# 400 kVA outdoor distribution transformer

**What it is**
An oil-filled, hermetically sealed, three-phase transformer that feeds a low-voltage network from a 10 kV line.

**Who needs it and why**
Utilities and site operators with small fenced substations. They visit rarely and don't want to dry, top up or breathe the oil.

**Rating**
- 400 kVA, 50 Hz, 10 kV to 400 V, star/star, LV neutral brought out
- Five HV taps, 2.5% apart, set by hand from outside with the unit dead
- Impedance 4.5% ±10%; must survive a bolted LV short circuit
- Loss: at most 800 W unloaded, 5,500 W load loss

**Environment and duty**
- Outdoors, −25 to +40 °C, continuous full load
- Top-oil rise at most 60 K (IEC 60076)
- HV tests: 75 kV impulse, 35 kV for one minute; at least 120 mm in air
- An inner fault must not burst the tank
- Oil loss must be visible from outside

**Size and handling**
- At most 1,500 x 1,000 x 1,450 mm high, as shipped
- At most 1,650 kg with oil
- Crane lift, filled: four points with 50 mm holes, any two able to carry everything
- Road transport, filled, 1 g sideways; terminals must arrive undamaged

**Must fit**
- Foundation: four M12 bolts on 660 x 660 mm
- Terminals: HV M12, LV and neutral M20, station earth M12

**Volume**
600 a year.

**Maker**
A transformer works with machining, sheet, welding, winding, woodworking, painting and oil treatment, and the usual suppliers of castings, forgings, mouldings, ceramics, rubber and standard parts.

## Design

**What the rating fixes**

Full load is 23.1 A at 10 kV and 577 A at 400 V. At 4.5% impedance a bolted short circuit draws 577 / 0.045 = 12.8 kA. The mean oil temperature can run from −25 to about 85 °C. With some 307 litres, the oil swells by 307 x 0.00075 x 110 = 25 litres. A sealed tank has to swallow that every year without yielding.

**Where the swelling oil goes**

One answer is a stiff tank with a gas cushion. If the gas may rise from 100 to 133 kPa absolute, it shrinks by a quarter, so 25 litres need 100 litres of gas, or more as it heats. Over a plan of 0.43 m² that adds 230 mm, and 1,280 becomes 1,510, over the limit of 1,450. I fill the tank to its cover instead and let hollow cooling fins bulge. The tank is sealed with the oil at 30 °C, and 7 litres are bled off to flatten the fins. They then work 12.5 litres each way, at an estimated 7 kPa.

**Shedding 5.5 kW through a folded wall**

A plain tank has far too little surface. Fifty fins 227 deep and 715 high give 50 x 2 x 0.227 x 0.715 = 16.2 m²; shorter fins at the ends bring the total to 18 m², or about 306 W/m².

A rectangular tank is simpler to weld, but holds about 30 litres more oil. I round the ends and fan three deep fins round each corner. Our folding line makes flat panels of one depth, so the wall is 24 panels of S235, 1.2 or 1.5 thick, lapped 8 over stiff S355 bands. Each upright seam is welded onto a bent backing strip. That is 17.5 m of oil-tight weld, the price of the rounded shape.

**Core and coils**

The core is a three-limb stack of 0.27 grain-oriented strip in six steps, without bolt holes. Its net section of 208 cm² gives 7.7 V a turn at 1.67 T. That makes 30 LV turns and 750 HV turns on the middle tap, 788 in all.

For the LV I compare strip with foil. Strip would need several conductors in parallel, changing places along the coil. Foil 405 x 0.5 is one conductor over the coil's full height; its current spreads to match the HV winding, which keeps the axial thrust of a short circuit low. It carries 577 / 202 = 2.9 A/mm². The HV winding is enamelled strip, 4.25 x 2.36, at 2.4 A/mm².

Between the windings lie 0.5 of paper, two oil ducts of 5 and a barrier of 2. Sticks hold the ducts open, and slots in the end rings let oil through them. Four M16 rods at 40 kN press the coils between S355 channels, through beech blocks.

**Changing taps without opening the oil**

Three rotary selectors would need three sealed shafts, or a linkage to keep them in step. I use one shaft and one rack for all phases. A pinion of 36 teeth, module 2, moves the rack 36 x π/6 = 18.85 a step. Each of its three sprung copper bridges joins two neighbouring studs out of six, which gives five positions. A sprung pin locks the handle in the dial, and two stop pins end its travel at ±60°. Rack, pinion and stud bar are phenolic laminate, because they lie among the tap voltages.

**Getting current through the cover**

Porcelain bushings carry M12 and M20 brass stems. Shaped collars key them in the porcelain, so that tightening a cable doesn't turn them. Laminated copper flexibles join the LV stems to the bars, so the bars can't load the porcelain. A stainless plate is welded into the cover round the LV stems; otherwise magnetic steel would close round each single 577 A conductor and heat up.

**Lifting and transport**

The pieces sum to 1,462 kg, so two lugs take 7.2 kN each. The thin finned wall can't carry a lug's leverage. A tie, 32 x 16, therefore stands behind each lug from floor to flange. If it took all the leverage, it would see 7,200 x 104 / 2,731 + 14 = 288 MPa, and 16 more because it stands 3 to one side of the lug's middle. S355 would leave a margin of only 355 / 304 = 1.17, and a crane lift asks for 2, so the ties are of S690 steel: 690 / 304 = 2.3, at the price of dearer plate and a stricter welding procedure.

The same ties steady the core. Pins locate its feet, and slotted stays on the top clamps are pushed out to the ties. At 1 g sideways a tie sees an estimated 83 MPa. Pine crates, held by nuts on the stems, guard the porcelain.

**How 600 a year are made**

Plates are laser-cut; the cover's long edges are bent down to shed water. Sockets and the tap shaft's boss are turned. The LV stems are forged, since their broad palm would waste most of a bar. Flat seals and plain pressboard are die-cut, coils and tubes wound, wooden blocks sawn. The gauge glass, its marker and float, and the valve cap are moulded with draft. Fasteners, weld studs, cable lugs, crimp sleeves, O-rings and the pinion's spring pin are bought.

**Order of assembly**

1. Weld, leak-test and paint the tank; wind and dry the coils.
2. Clamp the bottom yoke, set limbs and coils, lace the top yoke, press the coils, and fit the bars.
3. Equip the cover and hang the active part from it on four adjustable rods. Connect the leads and dry the whole.
4. Lower it. The clamps' corners leave 15 to the tank's mouth, the neutral bar 16. Set the end stays while there is still a gap under the cover. Hands reach in there, and a slipping hoist would crush them. So four steel blocks, 60 x 30 and 102 high, first stand on the gasket where the flange's straight sides end, each with a pin in a bolt hole. The cover is set down on them, with the hoist still hooked on, and they bear the 9 kN of cover and active part. They are workshop tools, and come out before the cover goes down.
5. Bolt the cover down. Steel stops limit the gasket from 8 to 6.
6. Fill in a vacuum chamber (the fins would yield at about 11 kPa from outside), fit the relief valve, bleed, test, and add the crates.

**Check against the brief**

- Size: met, 1,327 x 892 x 1,280 over lug pins, fin rods and HV stems, of 1,500 x 1,000 x 1,450.
- Mass: met by sum, 1,462 kg of 1,650. That is 8% over my own budget of 1,360; heavier clamps and larger windings cost it.
- Unloaded loss: estimated 680 W (487 kg at 1.4 W/kg). To be tested.
- Load loss: about 4.3 kW in the windings, 4.8 kW with leads and stray loss. To be tested.
- Impedance: estimated 4.9%, close to the upper limit of 4.95. The coils must be made a little taller to lower it. To be tested.
- Top-oil rise: estimated 57 K, good to 10%, so the limit of 60 isn't assured. A heat run must settle it; if it fails, the fins must be deeper, for which 108 of width is free.
- Taps: met, five positions from outside, 19 turns or 2.5% apart.
- Air clearance: met at nominal sizes, 150 between phases and about 124 to the bushing studs. A porcelain 5 short would leave only about 119, so its height must be inspected and the studs made 2 shorter before release. Impulse and one-minute tests to be done.
- Short circuit: not shown; the thrust on coils and clamps is to be worked out, then tested.
- Swelling from −25 to +40 °C: to be tested; the fins would yield at an estimated 20 litres.
- Inner fault: the valve opens at 23 N / 707 mm² = 33 kPa. Its venting of an arc's gas through four 8 mm ports is to be worked out and tested, and the fins stay swollen afterwards.
- Oil loss: met, a float drops its marker by up to 25 in a clear glass.
- Lifting: the tie holds by sum, with a margin of 2.3. The lug's neck, 40 x 10, would alone see 7,200 x 82 / 2,667 = 221 MPa, a margin of only 1.6. Either the flange's help is worked out and brings 2, or the lugs must be 13 thick, as the finned wall leaves no room for a deeper neck. The welds need a proof lift. A spreader is needed, because slanting shackles bear on the cover's corners.
- Transport: the ties hold by sum; the whole is to be tested.
- Foundation, terminals and earth: met, four 14 mm holes on 660 x 660, HV M12, LV and neutral M20, earth M12.

One more trade-off: gauge, valve and stem seals can be changed from above, but any other inner repair means lifting out the active part.

design.py (build123d, millimetres) builds the pieces and their assembly, and ends with product, the parts list, where each made piece names the folder of its shop programs. Its other words: bodies: what moves as one, the first standing still; joins: how the copies of a body hold; joints: a tree, each at 0 in the pose drawn; after: joints that move first; holds_by: the pair that keeps a setting, or hand, or load; loose: taken away before the rest moves; stops: copies that meet at the end of a range; couples: gears, screws, belts and cables; springs: their two ends; order: each copy with the way it comes from, and how far; show: about six seconds of the product at work; comes_out: pulls right out; yearly: how many are made in a year; spec: the ratings, loads, sizes and flows of such a product; harnesses: wires and cables with their ends, holds and runs, cut to length; fills: oil, gas, sand, potting or vacuum in a vessel, not drawn. Part 1 of 5:

FILE: design.py
"""Sealed oil-filled distribution transformer, 400 kVA, 10/0.4 kV, as shipped with its bushing crates."""
from math import acos, asin, atan2, cos, degrees, dist, hypot, pi, radians, sin, sqrt, tan

from build123d import *


SIDES = (-1, 1)
CORNERS = [(sx, sy) for sy in SIDES for sx in SIDES]
UP, DOWN, FRONT, BACK, LEFT, RIGHT = (0, 0, 1), (0, 0, -1), (0, -1, 0), (0, 1, 0), (-1, 0, 0), (1, 0, 0)
ON_BASE = (Align.CENTER, Align.CENTER, Align.MIN)
FROM_TOP = (Align.CENTER, Align.CENTER, Align.MAX)

# Ratings, star/star
KVA, HV_VOLTS, LV_VOLTS, HZ, TAP_RANGE = 400, 10000, 400, 50, 0.05
HV_AMPS, LV_AMPS = (round(1000 * KVA / sqrt(3) / volts, 1) for volts in (HV_VOLTS, LV_VOLTS))

# Standard parts, by thread
ACROSS_FLATS = {6: 10, 8: 13, 10: 16, 12: 18, 16: 24, 20: 30}
HEAD_H = {6: 4, 8: 5.3, 10: 6.4, 12: 7.5}
NUT_H = {6: 5.2, 8: 6.8, 10: 8.4, 12: 10.8, 16: 14.8, 20: 18}
WASHER_D = {6: (6.4, 12), 8: (8.4, 16), 10: (10.5, 20), 12: (13, 24), 16: (17, 30), 20: (21, 37)}
WASHER_T = {6: 1.6, 8: 1.6, 10: 2, 12: 2.5, 16: 3, 20: 3}
CLEAR = {4: 4.5, 6: 6.6, 8: 9, 10: 11, 12: 13.5, 16: 18, 20: 21}
PITCH = {4: 0.7, 6: 1, 8: 1.25, 10: 1.5, 12: 1.75, 16: 2, 20: 2.5}
TAP_DRILL = {4: 3.3, 6: 5, 8: 6.8, 12: 10.2, 16: 14}
LOCK_NUT_H = {8: 8, 10: 10, 12: 12, 16: 16.4}  # ISO 7042, all metal: the core hums, and wood and paper shrink
THIN_NUT_H = {12: 6, 20: 10}  # ISO 4035
SPRING_WASHER = {6: (14, 1.5), 8: (18, 2), 10: (23, 2.5), 12: (29, 3), 16: (39, 4), 20: (45, 5)}  # DIN 6796, pressed flat: outside, thickness
CABLE_LUG_T, CABLE_LUG_L = 1.2, 16
WELD_COLLAR_H = 3  # of a stud welded by drawn arc
# Flat seals are drawn at their free thickness and sit in a gap of this share of it
SQUEEZED = 0.75  # the LV cushions give only 12%, and the valve's seal 5% under its narrow seat
THIN_SEAL_T, BUSHING_GASKET_T, STEM_SEAL_T = 2, 4, 8
THIN_GAP, BUSHING_SEAT = THIN_SEAL_T * SQUEEZED, BUSHING_GASKET_T * SQUEEZED
EDGE = 0.5  # chamfer on turned edges and at the mouths of threads
SPIGOT_PLAY = 0.2  # a side, where a boss is set in its hole for welding
DRAFT = tan(radians(1))  # of moulded walls

# Skids
SKID_H, RUNNER_W, RUNNER_T = 100, 30, 4
RUNNER_L = 800
RUNNER_IN_X, RUNNER_OUT_X = 308, 414  # the webs, which face each other
MOUNT, MOUNT_HOLE = 660, 14  # foundation bolts M12 on 660 x 660
SKID_FOOT_Y, SKID_FOOT_L = 354, 70

# Tank
FLOOR_T, FLOOR_R = 5, 228
FLOOR_Z = SKID_H + FLOOR_T
END_X = 346.5  # centres of the half-round ends
BAND_T = 6  # leaves a mouth that the active part passes with 15 a side
RIB_L, RIB_W, RIB_T, RIB_Z = 670, 50, 6, 194  # along each side of the lower band
GUSSET_X, GUSSET_W, GUSSET_SNIPE = 296, 46, 22
FLANGE_OUT, FLANGE_T = 248, 8
GASKET_IN, GASKET_T = 216, 8
GASKET_STOP_R, GASKET_STOP_SWEEP, GASKET_STOP_D = 211, 88, GASKET_T * SQUEEZED
COVER_Z, COVER_T = 1038, 6
UNDER_COVER = COVER_Z - COVER_T
FLANGE_TOP = UNDER_COVER - GASKET_STOP_D
FLANGE_Z = FLANGE_TOP - FLANGE_T
BOLT_R, BOLT_HOLE, SIDE_BOLTS, END_BOLT_STEPS = 232, 12, 12, 10

# Finned walls
SHEET, OIL_GAP, FIN_PITCH, FIN_H = 1.2, 6, 40, 715
FIN_RIM = 8  # the wall laps so far over each band, which sets it and backs its seam
END_SHEET = 1.5  # of the short and stub fins, which share the lugs' load
FIN_Z = 252
WALL_H = FIN_H + 2 * FIN_RIM
LONG_FIN, SHORT_FIN = 227, 90
STUB_FIN = 50
FIN_TIP_R, PINCH_L, PINCH = 3, 20, 1.4  # the fins' ends are capped, not pinched shut; those of the deep fins are drawn in so much a side
BEAD_W, BEAD_H, BEAD_SLOPE, BEADS = 10, 1.2, 65, [(-290, 110), (0, 290), (290, 110)]  # between the parallel fins: height above the middle, length
SIDE_FINS, FANNED, FAN_START, FAN_STEP, LUG_ANGLE = 19, 3, 15, 11, 63
FAN_ANGLES = [FAN_START + k * FAN_STEP for k in range(FANNED + 1)]
# Panels are folded flat and to one depth, so each fanned fin is one of its own, and every seam is welded onto a backing strip
PANEL_FINS = {"Fin wall": SIDE_FINS, "Long fin": 1, "Short fin": 1, "Stub panel": 2, "End panel": 3}
CORNER_PANELS = [*zip(["Long fin"] * FANNED + ["Short fin"], FAN_ANGLES), ("Stub panel", LUG_ANGLE)]
HALF_WALL = [("Fin wall", 0), *CORNER_PANELS, ("End panel", 90), *[(name, 180 - angle) for name, angle in reversed(CORNER_PANELS)]]
BACKING_W, BACKING_T, BACKINGS = 24, 2, {FAN_STEP: "Fan backing", FAN_START: "Edge backing", 90 - LUG_ANGLE: "End backing"}  # by the wall's turn
WALL_Y = sum(PANEL_FINS[name] * FIN_PITCH * sin(radians(angle)) for name, angle in HALF_WALL) / 2
FAN_R, BAND_EASE, BAND_KNEE = FIN_PITCH / 2 / tan(radians(FAN_STEP / 2)), 100, 2 * BAND_T  # the bands' outer radii: behind the fan, into it, and beside a lug

# Rods, stays and rating plate on the fins
FIN_ROD_D, FIN_ROD_BEND, FIN_ROD_OVER = 6, 200, 8
FIN_ROD_Y, FIN_ROD_R = (wall + LONG_FIN + FIN_ROD_D / 2 for wall in (WALL_Y, FAN_R))
FIN_ROD_LEVELS = (FIN_Z + FIN_ROD_D / 2, FIN_Z + FIN_H - FIN_ROD_D / 2)  # their beads lie on the side away from the seams that close the fins
STAY_D, STAY_X, STAY_Z, STAY_LAP, STAY_BEND = 8, 275, 230, 40, 16
PLATE_W, PLATE_H, PLATE_T, PLATE_CORNER = 128, 72, 1, 2
HOLDER_H, HOLDER_T = 85, 2
RIVET_D, RIVET_HOLE, RIVET_EDGE = 3, 3.2, 6

# Lugs and low fittings
LUG_T, LUG_REACH, LUG_H = 10, 337, 86
LUG_THROAT, LUG_NECK_H, LUG_CORNER, LUG_FILLET = 245, 40, 20, 5
LUG_HOLE, LUG_HOLE_R, LUG_HOLE_DOWN = 50, 290, 41
LUG_PIN_D, LUG_PIN_L, LUG_PIN_DOWN = 6, 50, 8
LIFTING_TIE_W, LIFTING_TIE_T = 32, 16
LIFTING_TIE_OFF = (LIFTING_TIE_T - LUG_T) / 2  # flush with its lug on the side toward the tank's middle, where the tap rack passes
DRAIN_Z, DRAIN_D, DRAIN_L, DRAIN_SPIGOT = 130, 42, 65, 34
DRAIN_THREAD, DRAIN_PITCH, DRAIN_THREAD_L, DRAIN_MOUTH, PLUG_L, PLUG_RELIEF = 27, 2, 28, 3, 20, 4
DRAIN_SEAL_D, DRAIN_RECESS_D = 36, 38  # the plug stops on the rim round its seal
PLUG_UNDERCUT, PLUG_LEAD_ANGLE = 1.5, 30  # the thread starts on a chamfer at its flank angle
PLUG_D, PLUG_COLLAR, PLUG_AF, PLUG_HEAD = 46, 8, 24, 10
BLEED_BORE, BLEED_HOLE = 5, 3  # with the plug two turns back, oil runs off by these
EARTH_ANGLE, EARTH_Z, EARTH_BOSS_D, EARTH_BOSS_L = 35, 146, 28, 20
EARTH_TAB_X, EARTH_TAB_W, EARTH_TAB_L, EARTH_TAB_T = 95, 36, 72, 5
EARTH_TAB_HOLE_OUT, EARTH_TAB_CORNER = 48, 5
LOCATOR_D, LOCATOR_H, LOCATOR_Y, LOCATOR_MOUTH, LOCATOR_PLAY = 20, 45, 150, 31, 1  # the pins are welded on in a jig

# Cover
COVER_X, COVER_Y, COVER_END_Y, COVER_SIDE_X = 605, 257, 114, 453
LIP_ANGLE, LIP_RADIUS, LIP_L, LIP_END_X = 30, 8, 26, 436
EYE_X, EYE_W, EYE_H, EYE_T, EYE_HOLE = 455, 54, 55, 10, 28
COVER_RIB_L, COVER_RIB_H, COVER_RIB_T, COVER_RIB_TAPER, COVER_RIB_TOE = 1020, 40, 8, 60, 10
COVER_STUDS, COVER_STUD_L = [(-381, 180), (-508, -36)], 25  # cover earth; sealing wire of the tap lock
POCKET_AT, POCKET_D, POCKET_H = (-348, 50), 36, 7
POCKET_TUBE, POCKET_DEPTH, POCKET_BORE, POCKET_FLOOR, POCKET_THREAD_L = 18, 55, TAP_DRILL[12], -49, 18
BOND_W, BOND_T, BOND_TAIL, BOND_REACH, BOND_SAG = 24, 0.5, 12, 60, 5  # the strap that earths the cover to the tank
TAMPER_SEAL_D, TAMPER_SEAL_T, TAMPER_WIRE, TAMPER_DROP = 10, 5, 0.8, 4

# Core
LIMB_PITCH, WINDOW_H, CORE_STRIP = 330, 455, 0.27  # strip M110-27S
LIMBS = (-LIMB_PITCH, 0, LIMB_PITCH)
PACKETS = [(165, 54), (155, 78), (140, 103), (120, 126), (95, 145), (65, 160)]  # width of the strips, depth of the stack
YOKE_H, CORE_DEPTH = PACKETS[0][0], PACKETS[-1][1]
CORE_FOOT_W, CORE_FOOT_L, CORE_FOOT_T, FOOT_PAD_T = 60, 350, 15, 2
CORE_Z = FLOOR_Z + CORE_FOOT_T + FOOT_PAD_T  # the feet stand on the floor, over the inner runners
CORE_MID = CORE_Z + YOKE_H + WINDOW_H / 2
CORE_TOP = CORE_Z + 2 * YOKE_H + WINDOW_H
YOKE_OFFSET = (WINDOW_H + YOKE_H) / 2
STRAP_W, STRAP_T, STRAP_TUCK, STRAP_TAIL = 24, 0.5, 40, 15

# Clamping frame
CLAMP_L, CLAMP_H, CLAMP_W, CLAMP_T = 960, 120, 55, 7  # rolled channel with parallel flanges, drawn of one thickness and without root radii
CLAMP_ROOM, CLAMP_ROOT = CLAMP_H - 2 * CLAMP_T, 8  # what stands between the flanges has its corners cut so far
LINER_T = 2
CLAMP_Y = CORE_DEPTH / 2 + LINER_T
CLAMP_LEVELS = (CORE_Z + CLAMP_H / 2, CORE_TOP - CLAMP_H / 2)
CLAMP_HOLE_Y = 113
YOKE_STUD_X, YOKE_STUD_L, YOKE_STUD_OFF = 428, 230, (YOKE_H - CLAMP_H) / 2
YOKE_LEVELS = [CORE_MID + s * YOKE_OFFSET for s in SIDES]
SPACER_W, SPACER_H = 30, 100
YOKE_BAND_X, YOKE_BAND_W, YOKE_BAND_T = 223, 20, 3
INSULATING_WASHER_D = 30
TIE_X, TIE_L, TIE_PLATE_W, TIE_PLATE_T = LIMB_PITCH / 2, 630, 40, 10  # 40 kN a rod, at 125 N m, press the windings with 1.6 MPa
BLOCK_L, BLOCK_W, BLOCK_X = 50, 36, 55
CLAMP_RIB_T, CLAMP_RIB_FOOT, CLAMP_RIB_HEAD, TIE_RIB_X = 6, 45, 15, 25
CLAMP_RIB_XS = sorted([x + s * BLOCK_X for x in LIMBS for s in SIDES] + [sx * TIE_X + s * TIE_RIB_X for sx, s in CORNERS])
PACKING_FROM, PACKING_TO, PACKING_W = 90, 212, 16
CLEAT_BOLT_X, ARM_X, LV_CLEAT_X, FRONT_HANGER_X, REAR_HANGER_X = 88, 118, 203, 355, 415
HANGERS = [(sx * (FRONT_HANGER_X if sy < 0 else REAR_HANGER_X), sy * CLAMP_HOLE_Y) for sx, sy in CORNERS]
HANGER_L, HANGER_BOSS_D, HANGER_BOSS_H, HANGER_THREAD_L, HANGER_IN = 140, 32, 42, 26, 22  # the nuts are set to the tank's measured depth
END_STAY_FROM, END_STAY_TO, END_STAY_T, END_STAY_BOLT_X, END_STAY_SET, END_STAY_PLAY = 442, 520, 8, 460, 6, 0.5
END_STAY_ROOM = 2  # a side, between its tongue and the welded ties
# A clamp's holes by thread: through the flange at the yoke's back, and through the one toward the coils
OUTER_FLANGE_HOLES = {8: [LV_CLEAT_X], 10: [CLEAT_BOLT_X], 12: [LIMB_PITCH, END_STAY_BOLT_X], 16: [TIE_X, FRONT_HANGER_X, REAR_HANGER_X]}
INNER_FLANGE_HOLES = {8: [LV_CLEAT_X], 10: [ARM_X], 16: [TIE_X]}

# Coils
DUCT, BARRIER_DUCT, DUCT_SWEEP, STICK_W, STICK_STEP = 4, 5, 142, 6, 12  # the sticks lie 21 to 30 apart: a taut turn dips 0.5 between them
TUBE_T, WRAP_T, BARRIER_T, WEDGE_W, WEDGE_T = 2, 0.5, 2, 18, 5
LV_IN, LV_DUCT, LV_OUT, COIL_H = 90, 97.5, 113, 425
BARRIER_IN = LV_OUT + WRAP_T + BARRIER_DUCT
HV_IN, HV_DUCT, HV_OUT = BARRIER_IN + BARRIER_T + BARRIER_DUCT, 139.5, 154.5  # 10 of oil and 2.5 of board from the LV winding: 3.1 kV a mm at the test of 35 kV
STICK_RADII = {"Duct stick": (LV_DUCT, HV_DUCT), "Barrier stick": (LV_OUT + WRAP_T, BARRIER_IN + BARRIER_T)}
STICK_ANGLES = {"Duct stick": [a for a in range(0, 360, STICK_STEP) if min(a % 180, -a % 180) < DUCT_SWEEP / 2], "Barrier stick": range(0, 360, STICK_STEP)}
EDGE_STRIP_H, COLLAR_T = 10, 15
LV_H, HV_H = COIL_H - 2 * EDGE_STRIP_H, COIL_H - 2 * COLLAR_T
LV_TURNS, LV_FOIL, HV_TURNS, HV_WIRE = 30, 0.5, 788, (4.25, 2.36)  # 7.7 V a turn at 1.67 T, 2.9 and 2.4 A a mm2; 750 HV turns on the middle tap
LV_FLAT, LV_BUILD = CORE_DEPTH / 2 + TUBE_T, LV_OUT - LV_IN - DUCT  # the former's flat front; foil and paper of 0.125 between the two bars
LINE_EXIT_R, LINE_EXIT_ANGLE, LINE_NOTCH_W = HV_IN + 3, 3.5 * STICK_STEP, 10  # where the line lead rises from the innermost layer
TAP_LEVELS = (10, -10, 92, -92, 174, -174)  # from the winding's middle; neighbouring studs lie above and below the break in its outer layer
COIL_TAIL_D, COIL_TAIL_BEND, TAP_TAILS, FINISH_TAIL_L, FINISH_TAIL_Z = 6, 8, (30, 90) * 3, 45, 4  # the taped loops and the end that are led out while winding
SLEEVE_D, SLEEVE_L = 8, 24
COIL_BANDS, COIL_BAND_W, COIL_BAND_T, COIL_BAND_PITCH = 4, 25, 1, 88
RING_T, RING_R, RING_W, RING_SLOT_W, RING_SLOT_IN, RING_SLOT_OUT = 10, 168, 320, 12, 95, 152
RING_NOTCH_W, RING_NOTCH_R, RING_NOTCH_CORNER = 48, HV_IN, 5
RING_SLOT_ANGLES = [a for a in range(STICK_STEP // 2, 360, STICK_STEP) if abs(a - 270) > STICK_STEP]
PHASE_BARRIER_T, PHASE_BARRIER_W = 2, 160
COIL_Z, COIL_TOP = CORE_MID - COIL_H / 2, CORE_MID + COIL_H / 2
BLOCK_H, PACKING_T = CORE_TOP - CLAMP_H - COIL_TOP - RING_T, (WINDOW_H - COIL_H) / 2 - RING_T
TONGUE_W, TONGUE_H = 62, RING_T + BLOCK_H - 2

# LV bars
BAR_W, BAR_T, BAR_EDGE, NEUTRAL_W, NEUTRAL_T = 40, 5, 2, 30, 10
START_BAR_R = LV_FLAT + BAR_T / 2
FINISH_BAR_R, BAR_BEND = START_BAR_R + BAR_T + LV_BUILD, 2 * BAR_T
START_BAR_OUT, FINISH_BAR_OUT = COIL_TOP + 45.5, COIL_TOP + 28.5  # where they leave over the end ring
LAP_Z, FLEX_Z = 810, 860  # a link's bolts to its start bar and to its flexible
FLEX_OFFSET, FLEX_BOW, FLEX_FLAT, FLEX_SLANT, FLEX_LEAF = 22, 34, 28, 20, 0.2  # the bow takes 3 each way of setting, sway and build
NEUTRAL_Y = -176
COMB_Y, BAR_SLOT, LV_CLEAT_T, LV_CLEAT_RIM, LV_CLEAT_RELIEF = -127, BAR_T + 0.2, 18, 10, 6

# LV bushings, 1 kV 630 A: tank hole 45, stem M20; heights from the top of the cover
LV_PITCH, LV_Y = 124, -140
LV_XS = [(k - 1) * LV_PITCH for k in range(4)]  # c, b, a, neutral
LV_HOLE, LV_D, LV_SPIGOT_D, LV_SPIGOT_L, LV_BORE = 45, 72, 42, 22, 22
LV_PLATE_W, LV_PLATE_GAP = 84, 0.2
LV_UPPER_H, LV_FOOT_H, LV_NECK_Z, LV_SHED_Z, LV_SHED_RIM, LV_SHED_RISE, LV_BLEND = 55, 18, 22, 33, 6, 13, 3
LV_LOWER_H, LV_RECESS_H, LV_END_D, LV_WAIST_D, LV_WAIST_H = 36, 14, 62, 64, 14
LV_CAP_D, LV_CAP_BORE, LV_SEAL_D = 56, 20.5, 30
CAP_T, CAP_OVERHANG, CAP_CONE_W, CAP_CONE_H = 6, 3, 6, 4  # of LV and HV caps alike
STEM_SEAL_GAP, CAP_FLARE, STEM_SEAL_GRIP = STEM_SEAL_T * SQUEEZED, 5.5, 1  # the cap's recess; the seal's bore is so much under its stem
KEY_PLAY, STEM_CUSHION_T = 1.5, 1  # a stem's collar in its pocket in the porcelain: across the flats, and the washer on which it bears
LV_KEY_AF, LV_KEY_DEPTH, LV_KEY_CORNER = 28, 8, 6
LV_TIP = 163
LV_COLLAR = -COVER_T - THIN_GAP - LV_LOWER_H + LV_KEY_DEPTH - STEM_CUSHION_T
LV_COLLAR_D, LV_COLLAR_H, PALM_T, PALM_H = 40, 10, 10, 46
PALM_HOLE_Z = COVER_Z + LV_COLLAR - LV_COLLAR_H - PALM_H + BAR_W / 2
PALM_FRONT_Y, PALM_BACK_Y = (LV_Y + s * (PALM_T + BAR_T) / 2 for s in SIDES)  # the middle of a phase's flexible, and of the neutral's
LINK_Y, RISER_Y = (y - FLEX_OFFSET + BAR_T for y in (PALM_FRONT_Y, PALM_BACK_Y))

# HV bushings, 12 kV 250 A: tank hole 74, four studs M10 on 123, stem M12
HV_PITCH, HV_Y = 200, 135
HV_XS = (-HV_PITCH, 0, HV_PITCH)
HV_HOLE, HV_STUD_CIRCLE, HV_STUD_L = 74, 123, 50
HV_FOOT_D, HV_FOOT_H, HV_BODY_D, HV_NECK_D = 100, 18, 68, 54
HV_PORCELAIN_H, SHED_D, SHED_LEVELS = 157, 120, (64, 112)
SHED_UNDERCUT, SHED_RIM, SHED_RISES, HV_BLEND = 8, 9, (26, 28), 4
HV_TAIL_D, HV_TAIL_L, HV_TAIL_END_D, HV_TAIL_CONE = 68, 45, 58, 10
HV_BORE, HV_THROAT_D, HV_THROAT_L = 32, 15, 30
HV_KEY_AF, HV_KEY_H, HV_KEY_CORNER, HV_KEY_BORE = 22, 12, 2, 12.1
HV_RING_IN, HV_RING_OUT, HV_RING_T = 104, 150, 5
CAM_L, CAM_W, CAM_T, CAM_CORNER = 37, 26, 8, 1
CAM_NOSE, CAM_HEEL, CAM_BELLY, CAM_CROWN, CAM_FALL, CAM_PAD_T = 14, 5, 15, 5, 1.5, 1
CAM_BACK = (HV_RING_OUT - HV_STUD_CIRCLE) / 2
HV_CAP_D, HV_CAP_BORE, HV_SEAL_D = 50, 12.5, 24
TAIL_DISC_D, TAIL_DISC_T, TAIL_PORT, TAIL_PORT_CIRCLE = 40, 6, 5, 27
TAIL_RECESS_D, TAIL_RECESS_H = 42, 8
HV_TIP, HV_STEM_L, HV_THREAD_L = 242, 310, 75  # 12 stand past the lowest nut, of which a long porcelain takes 5
TERMINAL_GAP = 2  # between the nut that presses a stem's seal and the pair that takes the cable

# Tap drive; heights from the top of the cover
TAP_AT = (-452, -102)
TAP_STEP, TAP_POSITIONS = 30, 5
TAP_SWING = TAP_STEP * (TAP_POSITIONS // 2)
TAP_BOSS_D, TAP_BOSS_H, TAP_SPIGOT_D, TAP_SPIGOT_L = 54, 36, 30, 14
SHAFT_D, SHAFT_HEAD_D, SHAFT_TOP, SHAFT_END, SHAFT_SQUARE = 16, 23, 90, -62, 14
SHAFT_GROOVES, GROOVE_W, O_RING_BORE, O_RING_CORD = (8, 22), 3.4, 12, 2.5  # shaft and rings go in with silicone grease
SHAFT_PLAY, SHAFT_END_PLAY = 0.06, 0.3
SQUARE_H, SQUARE_PLAY, SHAFT_THREAD_L, DIAL_THREAD_L = 3.5, 0.3, 13, 9
DIAL_D, DIAL_T, DIAL_SCREW_R, TICK_R, TICK_L, TICK_CUT = 110, 3, 18, 51.5, 5, 0.3
DIAL_TOP = TAP_BOSS_H + DIAL_T
HANDLE_W, HANDLE_T, HANDLE_LEG_R, HANDLE_FOOT_Z, HANDLE_REACH, HANDLE_WASHER_D = 32, 4, 23.5, 41, 56, 18
LOCK_R, LOCK_LIFT, LOCK_NOSE, LOCK_HOLE = 44, 5, 6, 7
BARREL_D, BARREL_H, BARREL_ROOF, BARREL_HOLE = 14, 24, 2, 12.5
KNOB_D, KNOB_H, KNOB_NECK_D, KNOB_NECK_H = 12, 10, 9, 3
LOCK_BORE, LOCK_STEM, LOCK_PLAY = 10, 6, 0.2
LOCK_COLLAR_H, LOCK_SHANK, LOCK_SHOULDER, ROOF_HOLE = 3, 7.5, BARREL_H - BARREL_ROOF - LOCK_LIFT, LOCK_STEM + LOCK_PLAY
LOCK_SPRING = (9.4, 0.7, 6, 27)  # outside, wire, active coils, free length: 4 N at rest, 7 N lifted
STOP_PIN_D, STOP_PIN_L, STOP_PIN_HOLE = 8, 46, 9
STOP_ANGLE = TAP_SWING + degrees(asin((HANDLE_W + STOP_PIN_D) / 2 / LOCK_R))

# Tap switch
MODULE, TEETH, PRESSURE_ANGLE, BACKLASH = 2, 36, 20, 0.3
PINION_R = MODULE * TEETH / 2
PINION_Z, PINION_FACE, PINION_HUB_D, CROSS_PIN_D, CROSS_PIN_Z = SHAFT_END - 2, 18, 30, 5, -30
STUD_PITCH = PINION_R * radians(TAP_STEP)
BRIDGE_PITCH = 315  # keeps the end studs 30 from the guides' bolts
BRIDGE_XS = (-BRIDGE_PITCH, 0, BRIDGE_PITCH)
TAP_OFFSETS = [(k - TAP_POSITIONS / 2) * STUD_PITCH for k in range(TAP_POSITIONS + 1)]
TAP_XS = [x + offset for x in BRIDGE_XS for offset in TAP_OFFSETS]
RACK_W, RACK_H, RACK_FROM, RACK_TO, RACK_GAPS = 36, 25, -496, 456, 17
SWITCH_Y = TAP_AT[1] + PINION_R - MODULE + RACK_W / 2
SWITCH_Z = 970  # the top of the stud bar; the rack is drawn lying on it, though its springs lift it against the guides
STUD_BAR_L, STUD_BAR_W, STUD_BAR_T = 830, 76, 12
STUD_HEAD_D, STUD_HEAD_H, TAP_STUD_L, STUD_NECK_L, STUD_HOLE, STUD_GRIP = 12, 4, 30, 8, 6.2, 0.08
BRIDGE_L, BRIDGE_W, BRIDGE_T, BRIDGE_PLAY, CONTACT_LEAD = 32, 14, 8, 0.3, 1
BRIDGE_SPRING_D, BRIDGE_SPRING_L, BRIDGE_SPRING_X, SPRING_POCKET_D = 8, 10, 7, 8.5
STUD_WAY_H, BRIDGE_POCKET_H, SPRING_POCKET_H = STUD_HEAD_H + 1, STUD_HEAD_H + BRIDGE_T + 2, STUD_HEAD_H + BRIDGE_T + BRIDGE_SPRING_L
STUD_WAY_L = (2 * TAP_POSITIONS - 1) * STUD_PITCH + BRIDGE_W
CONTACT_SPRING = (BRIDGE_SPRING_D, 0.9, 4, 14)  # 16 N on each stud
GUIDE_XS, GUIDE_L, GUIDE_BOLT_Y, SWITCH_PAD_T = (-405, -TIE_X, TIE_X, 405), 20, 28, 20
RACK_PLAY = 0.6
GUIDE_H, GUIDE_WAY_W, GUIDE_WAY_H = UNDER_COVER - SWITCH_PAD_T - SWITCH_Z, RACK_W + RACK_PLAY, RACK_H + RACK_PLAY

# Lead cleats
LEAD_Y, LEAD_HOLE, LEAD_Z = 172, 6.5, 940  # 30 of oil to clamps, tank and HV stems
LINE_XS = (-LIMB_PITCH + 100, 82, LIMB_PITCH - 100)
CLEAT_L, CLEAT_W, SIDE_CLEAT_H, CLEAT_BEVEL, CLEAT_CAP_H = 750, 30, 25, 5, 12
TOP_CLEAT_Z, CLEAT_CAP_Z = CORE_TOP + YOKE_BAND_T, LEAD_Z + LEAD_HOLE / 2
TOP_CLEAT_H = CLEAT_CAP_Z - TOP_CLEAT_Z
ARM_FROM, ARM_T = 96, 18
ARM_Z = CORE_TOP - CLAMP_H + CLAMP_T
SIDE_CLEAT_Z = ARM_Z + ARM_T

# Oil gauge; heights from the top of the cover
GAUGE_AT, GAUGE_D, GAUGE_H, GAUGE_SPIGOT = (-372, -148), 36, 16, 28
GAUGE_FLOOR, GAUGE_PITCH, GAUGE_RELIEF, GAUGE_PORT, GAUGE_PORT_R = 5, 1.5, 3, 3, 7
GLASS_D, GLASS_BORE, GLASS_TOP, GLASS_ROOF = 24, 18, 68, 3
MARKER_D, MARKER_H, MARKER_WALL, FLOAT_STEM_D, FLOAT_DROP = 15, 32, 2.5, 4, 25
FLOAT_D, FLOAT_H, FLOAT_CONE, FLOAT_SOCKET = 30, 40, 8, 12
BARB, BARB_FROM, BARB_TO = 0.4, 6, 10  # a bead in the float snaps into a neck of the stem, so far under the float's top
FORK_T, FORK_SLOT = 2, 1.2  # the stem's end is two prongs, which spring past the hard float's bead

# Relief valve on the filler neck; heights from the top of the cover
VALVE_AT, NECK_D, NECK_BORE, NECK_H = (413, -108), 48, 38, 33
VALVE_D, VALVE_Z, VALVE_TOP, VALVE_STEP = 57, 22, 40, 48
NECK_PITCH, VALVE_THREAD, VALVE_PITCH, VALVE_RELIEF = 2, 48, 1.5, 3
SEAT_D, SEAT_W, SEAT_Z, VALVE_WEB_TOP, VALVE_PORT, VALVE_PORT_R = 30, 0.5, 49, 41, 8, 9
POPPET_D, POPPET_T, POPPET_CUP, POPPET_STEM, VALVE_LIFT = 35, 3, 18, 6, 4
VALVE_CAP_D, VALVE_CAP_TOP, VALVE_CAP_WALL, SHIM_T = 54, 67, 3, 2
VALVE_CAP_Z = VALVE_TOP + SHIM_T
VENT_L, VENT_H = 26, 8
VENT_Z = VALVE_STEP - EDGE + VENT_H / 2  # its sill lies under the body's top, so that rain runs off
VALVE_SPRING = (14, 1.2, 4, 28)  # 23 N, which is 33 kPa on the seat
POPPET_Z = SEAT_Z + THIN_GAP
VALVE_WEB_Z, VALVE_SPRING_Z, VALVE_ROOF = NECK_H + THIN_GAP, POPPET_Z - 4, VALVE_CAP_TOP - VALVE_CAP_WALL

# Crates; heights from the top of the cover
BOARD_T, NAIL_D, NAIL_L = 19, 2.5, 50
HV_CRATE_X, HV_CRATE_L, HV_CRATE_IN, HV_CRATE_H = 16, 674, 136, 225
HV_UPPER_BOARD, HV_LOWER_BOARD, BOARD_GAP = 89, 63, 1.5
HV_NAIL_LEVELS, HV_TOP_NAIL_Y = (93, 113, 158, 180), 25
LV_CRATE_X, LV_CRATE_L, LV_CRATE_IN, LV_CRATE_H = 46, 540, 124, 144
LV_BOARD, LV_NAIL_LEVELS, LV_TOP_NAIL_Y = 117, (52, 92), 45
BATTEN_W, BATTEN_T = 50, 10
HV_CRATE_HOLE, LV_CRATE_HOLE = 16, 24  # for the stems


def polar(r, angle):
    return r * cos(radians(angle)), r * sin(radians(angle))


def flange_holes():
    side = [(-END_X + k * 2 * END_X / (SIDE_BOLTS - 1), -BOLT_R) for k in range(SIDE_BOLTS)]
    end = [polar(BOLT_R, -90 + k * 180 / END_BOLT_STEPS) for k in range(1, END_BOLT_STEPS)]
    half = side + [(END_X + x, y) for x, y in end]
    return half + [(-x, -y) for x, y in half]


def wall_seams():
    """After each panel of the front and the right end: the seam's place, and how far the wall turns there."""
    point, seams = Vector(-SIDE_FINS * FIN_PITCH / 2, -WALL_Y), []
    for (name, angle), (_, onward) in zip(HALF_WALL, HALF_WALL[1:] + HALF_WALL[:1]):
        point = point + Vector(polar(PANEL_FINS[name] * FIN_PITCH, angle))
        seams.append((point, (onward - angle) % 180))
    return seams


def band_quarter():
    """A band's outside from the middle of the front: each straight with the angle and radius of the bend after it, and the last straight."""
    ease, first, second = (radius * tan(radians(SEAMS[k][1] / 2)) for radius, k in ((BAND_EASE, 0), (BAND_KNEE, FANNED + 1), (BAND_KNEE, FANNED + 2)))
    return [(SEAMS[0][0].X - ease, FAN_START, BAND_EASE), (FIN_PITCH / 2 - ease, FANNED * FAN_STEP, FAN_R),
            (FIN_PITCH / 2 - first, LUG_ANGLE - FAN_ANGLES[-1], BAND_KNEE),
            (PANEL_FINS["Stub panel"] * FIN_PITCH - first - second, 90 - LUG_ANGLE, BAND_KNEE)], PANEL_FINS["End panel"] * FIN_PITCH / 2 - second


def fin_rod_corners():
    """At the front's right end: where the straight ends, and over the fanned tips, between which the rod runs straight."""
    reach, slope = FIN_ROD_R + FIN_ROD_BEND * (1 / cos(radians(FAN_STEP / 2)) - 1), FAN_START - FAN_STEP / 2
    corners = [FAN_AT + Vector(polar(reach, angle - 90)) for angle in FAN_ANGLES[:FANNED]]
    return [corners[0] - Vector(polar((corners[0].Y + FIN_ROD_Y) / sin(radians(slope)), slope)), *corners]


def fin_rod_path():
    """It ends square across the last tip."""
    angle = FAN_ANGLES[FANNED - 1]
    tip = FAN_AT + Vector(polar(FIN_ROD_R, angle - 90))
    half = fin_rod_corners()[:-1] + [tip + Vector(polar(along, angle)) for along in (-FIN_ROD_BEND * tan(radians(FAN_STEP / 4)), FIN_ROD_OVER)]
    return [Vector(-p.X, p.Y) for p in reversed(half)] + half


def fin_stay_path(side):
    """Along the lower band to the origin, then aslant to the fin rod's second corner, and on under that rod."""
    near, far = (corner + Vector(-STAY_X, WALL_Y + STAY_D / 2, FIN_Z - STAY_D / 2 - STAY_Z) for corner in fin_rod_corners()[1:3])
    return [Vector(side * p.X, p.Y, p.Z) for p in (Vector(-STAY_LAP, 0), Vector(), near, near + (far - near).normalized() * STAY_LAP)]


SEAMS = wall_seams()
FAN_AT = (SEAMS[0][0] + SEAMS[1][0]) / 2 + Vector(polar(FAN_R, FAN_START + 90))  # the centre of the front right fan
LUG_ROOT = (SEAMS[FANNED + 1][0] - Vector(END_X, 0)).dot(Vector(polar(1, LUG_ANGLE - 90)))
LIFTING_TIE_R = LUG_ROOT - BAND_T - LIFTING_TIE_W / 2
FLANGE_HOLES = flange_holes()
BOND_AT = (END_X, BOLT_R)
HV_STUD_ANGLES = range(45, 360, 90)
HV_STUD_RING = [polar(HV_STUD_CIRCLE / 2, angle) for angle in HV_STUD_ANGLES]
STOP_PINS = [polar(LOCK_R, 180 + s * STOP_ANGLE) for s in SIDES]
GAUGE_PORTS = [polar(GAUGE_PORT_R, angle) for angle in range(0, 360, 120)]
VALVE_PORTS = [polar(VALVE_PORT_R, angle) for angle in range(0, 360, 90)]
RIVETS = [(sx * (PLATE_W / 2 - RIVET_EDGE), PLATE_H / 2 + sy * (PLATE_H / 2 - RIVET_EDGE)) for sx, sy in CORNERS]


# ---------------------------------------------------------------- shared sketches and forms

def oval(radius):
    """The tank's plan at that distance from the line between its end centres."""
    with BuildSketch() as sketch:
        SlotCenterToCenter(2 * END_X, 2 * radius)
    return sketch.sketch


def outline(points, plane=Plane.XZ):
    with BuildSketch(plane) as sketch:
        with BuildLine():
            Polyline(points, close=True)
        make_face()
    return sketch.sketch


def bent_section(points, thickness, radius, plane):
    """A strip along a middle line, with that inside radius at each bend."""
    with BuildSketch(plane) as sketch:
        with BuildLine():
            FilletPolyline(points, radius=radius + thickness / 2)
        trace(line_width=thickness)
    return sketch.sketch


def turned(points):
    """A piece turned about z from its (radius, height) profile."""
    with BuildPart() as piece:
        revolve(outline(points), Axis.Z)
    return piece.part


def relief(radius, depth, shoulder, width):
    """The profile of the groove in which a thread ends, from the thread to its shoulder."""
    return [(radius, shoulder + width), (radius + depth, shoulder + width), (radius + depth, shoulder)]


def ring(outside, bore, height, align=ON_BASE):
    with BuildPart() as piece:
        Cylinder(outside / 2, height, align=align)
        Hole(bore / 2)
    return piece.part


def tapped_boss(outside, height, d, threaded):
    """Welded on at z = 0, drilled through, and tapped so far from its free end."""
    with BuildPart() as piece:
        add(ring(outside, TAP_DRILL[d], height))
        with Locations((0, 0, height)):
            Hole(d / 2, threaded)
        chamfer(piece.edges().filter_by(GeomType.CIRCLE).group_by(Axis.Z)[-1], EDGE)
    return piece.part


def flat_seal(outside, bore, thickness):
    return ring(outside, bore, thickness, Align.CENTER)


def coil_spring(spring, fitted):
    # Drawn as the tube that its coils fill at the fitted length
    outside, wire = spring[:2]
    return ring(outside, outside - 2 * wire, fitted)


def pin(diameter, length, edge=0.5, align=ON_BASE):
    with BuildPart() as piece:
        Cylinder(diameter / 2, length, align=align)
        if edge:
            chamfer(piece.edges().filter_by(GeomType.CIRCLE), edge)
    return piece.part


def block(length, width, height, holes=(), hole=0):
    with BuildPart() as piece:
        Box(length, width, height, align=ON_BASE)
        if holes:
            with Locations(*holes):
                Hole(hole / 2)
    return piece.part


# ---------------------------------------------------------------- standard parts

def hexagon(flats, height):
    corner, bevel = flats / 2 / cos(radians(30)), flats / 16
    with BuildPart() as piece:
        with BuildSketch():
            RegularPolygon(corner, 6)
        extrude(amount=height)
        revolve(outline([(0, 0), (0.48 * flats, 0), (corner + 0.1, bevel), (corner + 0.1, height - bevel), (0.48 * flats, height), (0, height)]),
                Axis.Z, mode=Mode.INTERSECT)
    return piece.part


def make_bolt(d, length):
    with BuildPart() as piece:
        add(hexagon(ACROSS_FLATS[d], HEAD_H[d]))
        Cylinder(d / 2, length, align=FROM_TOP)
        chamfer(piece.edges().sort_by(Axis.Z)[0], 0.6)
    return piece.part


def make_nut(d, heights=NUT_H):
    with BuildPart() as piece:
        add(hexagon(ACROSS_FLATS[d], heights[d]))
        Hole(d / 2)
    return piece.part


def make_thin_nut(d):
    return make_nut(d, THIN_NUT_H)


def make_lock_nut(d):
    with BuildPart() as piece:
        add(hexagon(ACROSS_FLATS[d], NUT_H[d]))
        Cylinder(ACROSS_FLATS[d] / 2 - 1, LOCK_NUT_H[d], align=ON_BASE)
        Hole(d / 2)
    return piece.part


def make_washer(d):
    return ring(WASHER_D[d][1], WASHER_D[d][0], WASHER_T[d])


def make_spring_washer(d):
    outside, thickness = SPRING_WASHER[d]
    return ring(outside, WASHER_D[d][0], thickness)


def make_rod(d, length):
    return pin(d, length, 0.6, FROM_TOP)


def make_weld_stud(d, length):
    collar = d / 2 + 1
    return turned([(0, 0), (collar, 0), (collar, WELD_COLLAR_H - 1), (d / 2, WELD_COLLAR_H), (d / 2, length - 0.6), (d / 2 - 0.6, length), (0, length)])


def make_dial_screw():
    return turned([(0, -8), (2, -8), (2, 0), (4, 0), (4, 1.4), (2.5, 3.1), (0, 3.1)])


def make_rivet():
    grip, r = PLATE_T + HOLDER_T, RIVET_D / 2
    return turned([(0, 1.8), (r, 1.4), (2.6, 0), (r, 0), (r, -grip), (2.6, -grip), (r, -grip - 1.4), (0, -grip - 1.8)])


def make_nail():
    return turned([(0, -NAIL_L), (NAIL_D / 2, 4 - NAIL_L), (NAIL_D / 2, 0), (3, 0), (3, 0.7), (0, 0.7)])


def make_cable_lug(d):
    """Its barrel points along x and ends CABLE_LUG_L beyond the stud's diameter."""
    with BuildPart() as piece:
        with BuildSketch():
            Circle(d - 0.5)
            Rectangle(d + 4, 6, align=(Align.MIN, Align.CENTER))
            Circle(WASHER_D[d][0] / 2, mode=Mode.SUBTRACT)
        extrude(amount=CABLE_LUG_T)
        with BuildSketch(Plane.YZ.offset(d + 3)), Locations((0, CABLE_LUG_T / 2)):
            Circle(3.5)
        extrude(amount=CABLE_LUG_L - 3)
    return piece.part


def make_tap_sleeve():
    return ring(SLEEVE_D, COIL_TAIL_D, SLEEVE_L, Align.CENTER)


def make_cross_pin():
    """A slotted spring pin, drawn a little over its hole."""
    with BuildPart() as piece:
        add(ring(CROSS_PIN_D + 0.08, CROSS_PIN_D - 2, PINION_HUB_D))
        Box(CROSS_PIN_D, 0.5, PINION_HUB_D, align=(Align.MIN, Align.CENTER, Align.MIN), mode=Mode.SUBTRACT)
    return piece.part


def make_handle_washer():
    return ring(HANDLE_WASHER_D, WASHER_D[6][0], WASHER_T[6])


def make_tamper_seal():
    """A wire round the tips of the two middle cover bolts in front, closed by a seal."""
    loop = 10 + TAMPER_WIRE
    with BuildSketch() as plan:
        SlotCenterToCenter(2 * END_X / (SIDE_BOLTS - 1), loop)
    path = plan.wire()
    with BuildPart() as piece:
        with BuildSketch(Plane(path @ 0, z_dir=path % 0)):
            Circle(TAMPER_WIRE / 2)
        sweep(path=path)
        with Locations((0, -loop / 2, -TAMPER_SEAL_D / 4)):
            Cylinder(TAMPER_SEAL_D / 2, TAMPER_SEAL_T, rotation=(90, 0, 0))
    return piece.part


def make_o_ring():
    with BuildPart() as piece:
        Torus((O_RING_BORE + O_RING_CORD) / 2, O_RING_CORD / 2)
    return piece.part


# ---------------------------------------------------------------- tank

def make_floor_plate():
    with BuildPart() as piece:
        extrude(oval(FLOOR_R), FLOOR_T)
    return piece.part


def make_runner():
    """A channel on edge; the back of its web is x = 0."""
    m = RUNNER_T / 2
    with BuildPart() as piece:
        extrude(bent_section([(RUNNER_W, m), (m, m), (m, SKID_H - m), (RUNNER_W, SKID_H - m)], RUNNER_T, RUNNER_T, Plane.XZ), RUNNER_L / 2, both=True)
    return piece.part


def make_skid_foot(side):
    """An angle between two runners, with the foundation bolt's hole at the origin."""
    m, web = RUNNER_T / 2, SKID_FOOT_Y - MOUNT / 2
    start = min(side * (RUNNER_IN_X - MOUNT / 2), side * (RUNNER_OUT_X - MOUNT / 2))
    with BuildPart() as piece:
        extrude(bent_section([(web - SKID_FOOT_L, m), (web - m, m), (web - m, SKID_H - 2 * RUNNER_T)], RUNNER_T, RUNNER_T, Plane.YZ.offset(start)),
                RUNNER_OUT_X - RUNNER_IN_X, dir=(1, 0, 0))
        Hole(MOUNT_HOLE / 2)
    return piece.part


def make_right_skid_foot():
    return make_skid_foot(1)


def make_left_skid_foot():
    return make_skid_foot(-1)


def wall_plan(inset=0):
    """The bands' outside, or so much within it."""
    bends, last = band_quarter()
    point, heading = Vector(0, inset - WALL_Y), 0
    with BuildSketch() as sketch:
        with BuildLine():
            for straight, angle, radius in bends:
                run = PolarLine(point, straight, heading)
                point, heading = JernArc(run @ 1, run % 1, radius - inset, angle) @ 1, heading + angle
            PolarLine(point, last, heading)
            mirror(about=Plane.XZ)
            mirror(about=Plane.YZ)
        make_face()
    return sketch.sketch


def band(height):
    # Bent and rolled from a strip; the butt weld that closes it isn't drawn
    with BuildPart() as piece:
        extrude(wall_plan(), height, dir=UP)
        extrude(wall_plan(BAND_T), height, dir=UP, mode=Mode.SUBTRACT)
    return piece.part


def make_lower_band():
    with BuildPart() as piece:
        add(band(FIN_Z - FLOOR_Z))
        with BuildSketch(Plane.XZ):
            with Locations((0, DRAIN_Z - FLOOR_Z)):
                Circle(DRAIN_SPIGOT / 2)
        extrude(amount=WALL_Y, mode=Mode.SUBTRACT)
    return piece.part


def make_upper_band():
    return band(FLANGE_Z - FIN_Z - FIN_H)


def make_band_rib():
    """Takes the oil's thrust on the foot of the finned wall to the gussets."""
    return block(RIB_L, RIB_W, RIB_T)


def make_gusset():
    """Stands on a runner under the rib, with the band at y = 0; its cut corner passes the floor's seam."""
    with BuildPart() as piece:
        with BuildSketch(Plane.YZ) as plate:
            Rectangle(GUSSET_W, RIB_Z - SKID_H, align=Align.MIN)
            chamfer(plate.vertices().sort_by_distance((0, 0))[0], GUSSET_SNIPE)
        extrude(amount=RIB_T / 2, both=True)
    return piece.part


def bolted_oval(opening, thickness):
    with BuildPart() as piece:
        with BuildSketch():
            add(oval(FLANGE_OUT))
            add(opening, mode=Mode.SUBTRACT)
            with Locations(*FLANGE_HOLES):
                Circle(BOLT_HOLE / 2, mode=Mode.SUBTRACT)
        extrude(amount=thickness)
    return piece.part


def make_flange():
    return bolted_oval(wall_plan(BAND_T), FLANGE_T)


def make_cover_gasket():
    return bolted_oval(oval(GASKET_IN), GASKET_T)


def bent_rod(diameter, path):
    with BuildPart() as piece:
        with BuildSketch(Plane(path @ 0, z_dir=path % 0)):
            Circle(diameter / 2)
        sweep(path=path)
    return piece.part


def make_gasket_stop():
    """Lies on the flange along one side and nearly to the middle of both ends, and limits the gasket's squeeze."""
    with BuildLine() as path:
        CenterArc((-END_X, 0), GASKET_STOP_R, -90 - GASKET_STOP_SWEEP, GASKET_STOP_SWEEP)
        Line((-END_X, -GASKET_STOP_R), (END_X, -GASKET_STOP_R))
        CenterArc((END_X, 0), GASKET_STOP_R, -90, GASKET_STOP_SWEEP)
    return bent_rod(GASKET_STOP_D, path.wire())


def make_fin_rod():
    with BuildLine() as path:
        FilletPolyline(fin_rod_path(), radius=FIN_ROD_BEND)
    return bent_rod(FIN_ROD_D, path.wire())


def make_right_fin_stay():
    """Braces the lower fin rod to the band, so that the fins don't sway together."""
    with BuildLine() as path:
        FilletPolyline(fin_stay_path(1), radius=STAY_BEND)
    return bent_rod(STAY_D, path.wire())


def make_left_fin_stay():
    with BuildPart() as piece:
        mirror(make_right_fin_stay(), Plane.YZ)
    return piece.part

def fin_form(depth, sheet, inset):
    """A fin toward +y with its round tip and drawn-in ends; with the sheet as inset, its hollow."""
    half, end = OIL_GAP / 2 + sheet - inset, FIN_H / 2 - inset
    flank = [(half, FIN_H / 2 - PINCH_L), (half - PINCH * (depth == LONG_FIN), end), (0, end)]
    with BuildPart() as piece:
        with BuildSketch(Plane.XZ):
            Polygon(*[(x, -z) for x, z in reversed(flank)], *flank, align=None)
            mirror(about=Plane.YZ)
        extrude(amount=depth, both=True)
        with BuildSketch() as plan:
            Rectangle(2 * half, depth - inset, align=(Align.CENTER, Align.MIN))
            fillet(plan.vertices().group_by(Axis.Y)[-1], FIN_TIP_R - inset)
        extrude(amount=end, both=True, mode=Mode.INTERSECT)
    return piece.part


def finned(count, depth, sheet=SHEET):
    """A panel about the origin with hollow fins toward +y, each open to the oil over its whole height."""
    with BuildPart() as piece:
        Box(count * FIN_PITCH, sheet, WALL_H, align=(Align.CENTER, Align.MIN, Align.CENTER))
        with GridLocations(FIN_PITCH, 0, count, 1):
            add(fin_form(depth, sheet, 0))
            add(fin_form(depth, sheet, sheet), mode=Mode.SUBTRACT)
    return piece.part


def make_fin_wall():
    """Three upright beads are pressed outward between each two fins."""
    with BuildPart() as piece:
        add(finned(SIDE_FINS, LONG_FIN))
        for out, mode in ((SHEET, Mode.ADD), (0, Mode.SUBTRACT)):
            with BuildSketch(Plane.XZ.offset(-out)):
                for z, length in BEADS:
                    with Locations((0, z)), GridLocations(FIN_PITCH, 0, SIDE_FINS - 1, 1):
                        SlotOverall(length, BEAD_W, rotation=90)
            extrude(amount=-BEAD_H, taper=BEAD_SLOPE, mode=mode)
    return piece.part


def make_long_fin():
    return finned(1, LONG_FIN)


def make_short_fin():
    return finned(1, SHORT_FIN, END_SHEET)


def make_stub_panel():
    return finned(PANEL_FINS["Stub panel"], STUB_FIN, END_SHEET)


def make_end_panel():
    return finned(PANEL_FINS["End panel"], SHORT_FIN, END_SHEET)


def backing(turn):
    """Stands behind a seam from band to band, with the outside toward +y; both panels lie on it, and the weld runs into it."""
    (x, y), knee = polar(BACKING_W / 2, -turn / 2), -BACKING_T / 2 / cos(radians(turn / 2))
    with BuildPart() as piece:
        extrude(bent_section([(-x, knee + y), (0, knee), (x, knee + y)], BACKING_T, BACKING_T, Plane.XY), FIN_H / 2, both=True)
    return piece.part


def make_fan_backing():
    return backing(FAN_STEP)


def make_edge_backing():
    return backing(FAN_START)


def make_end_backing():
    return backing(90 - LUG_ANGLE)


def make_lifting_lug():
    """Radial, with x from the centre of the tank's end and the flange's underside at z = 0."""
    with BuildPart() as piece:
        with BuildSketch(Plane.XZ) as plate:
            Polygon((LUG_ROOT, 0), (LUG_ROOT, -LUG_NECK_H), (LUG_THROAT, -LUG_NECK_H), (LUG_THROAT, -LUG_H), (LUG_REACH, -LUG_H), (LUG_REACH, 0), align=None)
            fillet(plate.vertices().group_by(Axis.Y)[0], LUG_CORNER)
            fillet([v for v in plate.vertices() if v.X > LUG_ROOT + 1 and v.Y > -LUG_NECK_H - 1], LUG_FILLET)
            with Locations((LUG_HOLE_R, -LUG_HOLE_DOWN)):
                Circle(LUG_HOLE / 2, mode=Mode.SUBTRACT)
        extrude(amount=LUG_T / 2, both=True)
    return piece.part


def make_lifting_tie():
    """On edge behind a lug, from floor to flange: it takes the lug's pull and leverage past the thin wall to the lower band."""
    return block(LIFTING_TIE_W, LIFTING_TIE_T, FLANGE_TOP - FLOOR_Z)


def make_lug_pin():
    return pin(LUG_PIN_D, LUG_PIN_L, 0, Align.CENTER)


def make_drain_socket():
    r, spigot, major, bore, end = DRAIN_D / 2, DRAIN_SPIGOT / 2 - SPIGOT_PLAY, DRAIN_THREAD / 2, (DRAIN_THREAD - DRAIN_PITCH) / 2, DRAIN_L - DRAIN_THREAD_L
    return turned([(bore, -BAND_T), (spigot, -BAND_T), (spigot, 0), (r, 0), (r, DRAIN_L - EDGE), (r - EDGE, DRAIN_L),
                   (DRAIN_RECESS_D / 2, DRAIN_L), (DRAIN_RECESS_D / 2, DRAIN_L - THIN_GAP), (major + EDGE, DRAIN_L - THIN_GAP),
                   (major + EDGE, DRAIN_L - DRAIN_MOUTH), (major, DRAIN_L - DRAIN_MOUTH - EDGE), (major, end), (bore, end)])


def make_drain_plug():
    r, collar, top = DRAIN_THREAD / 2, PLUG_D / 2, PLUG_COLLAR + PLUG_HEAD
    corner, lead = PLUG_AF / 2 / cos(radians(30)), PLUG_UNDERCUT * tan(radians(PLUG_LEAD_ANGLE))
    with BuildPart() as piece:
        revolve(outline([(0, -PLUG_L), (r - PLUG_UNDERCUT, -PLUG_L), (r, lead - PLUG_L), *relief(r, -PLUG_UNDERCUT, 0, -PLUG_RELIEF),
                         (collar - EDGE, 0), (collar, EDGE), (collar, PLUG_COLLAR - 1), (collar - 1, PLUG_COLLAR),
                         (corner, PLUG_COLLAR), (corner, top - 1.5), (corner - 2.5, top), (0, top)]), Axis.Z)
        with BuildSketch(Plane.XY.offset(PLUG_COLLAR)):
            Circle(collar)
            RegularPolygon(corner, 6, mode=Mode.SUBTRACT)
        extrude(amount=PLUG_HEAD, mode=Mode.SUBTRACT)
        Cylinder(BLEED_BORE / 2, PLUG_L, align=FROM_TOP, mode=Mode.SUBTRACT)
        with Locations((0, 0, -PLUG_RELIEF / 2)):
            Cylinder(BLEED_HOLE / 2, DRAIN_THREAD, rotation=(90, 0, 0), mode=Mode.SUBTRACT)
    return piece.part


def make_drain_seal():
    return flat_seal(DRAIN_SEAL_D, DRAIN_THREAD + 0.5, THIN_SEAL_T)


def make_earth_boss():
    return tapped_boss(EARTH_BOSS_D, EARTH_BOSS_L, 12, EARTH_BOSS_L)


def make_earth_tab():
    with BuildPart() as piece:
        with BuildSketch() as plate:
            Rectangle(EARTH_TAB_W, EARTH_TAB_L, align=(Align.CENTER, Align.MAX))
            fillet(plate.vertices().group_by(Axis.Y)[0], EARTH_TAB_CORNER)
            with Locations((0, -EARTH_TAB_HOLE_OUT)):
                Circle(CLEAR[12] / 2, mode=Mode.SUBTRACT)
        extrude(amount=EARTH_TAB_T)
    return piece.part


def make_locating_pin():
    r = (LOCATOR_D - LOCATOR_PLAY) / 2
    return turned([(0, 0), (r, 0), (r, CORE_FOOT_T), (r / 3, LOCATOR_H), (0, LOCATOR_H)])


def riveted_plate(height, thickness):
    with BuildPart() as piece:
        with BuildSketch():
            RectangleRounded(PLATE_W, height, PLATE_CORNER, align=(Align.CENTER, Align.MIN))
            with Locations(*RIVETS):
                Circle(RIVET_HOLE / 2, mode=Mode.SUBTRACT)
        extrude(amount=thickness)
    return piece.part


def make_plate_holder():
    return riveted_plate(HOLDER_H, HOLDER_T)


def make_rating_plate():
    return riveted_plate(PLATE_H, PLATE_T)


# ---------------------------------------------------------------- cover

def lv_window(width):
    with BuildSketch() as sketch, Locations(((LV_XS[0] + LV_XS[-1]) / 2, LV_Y)):
        SlotCenterToCenter(LV_XS[-1] - LV_XS[0], width)
    return sketch.sketch
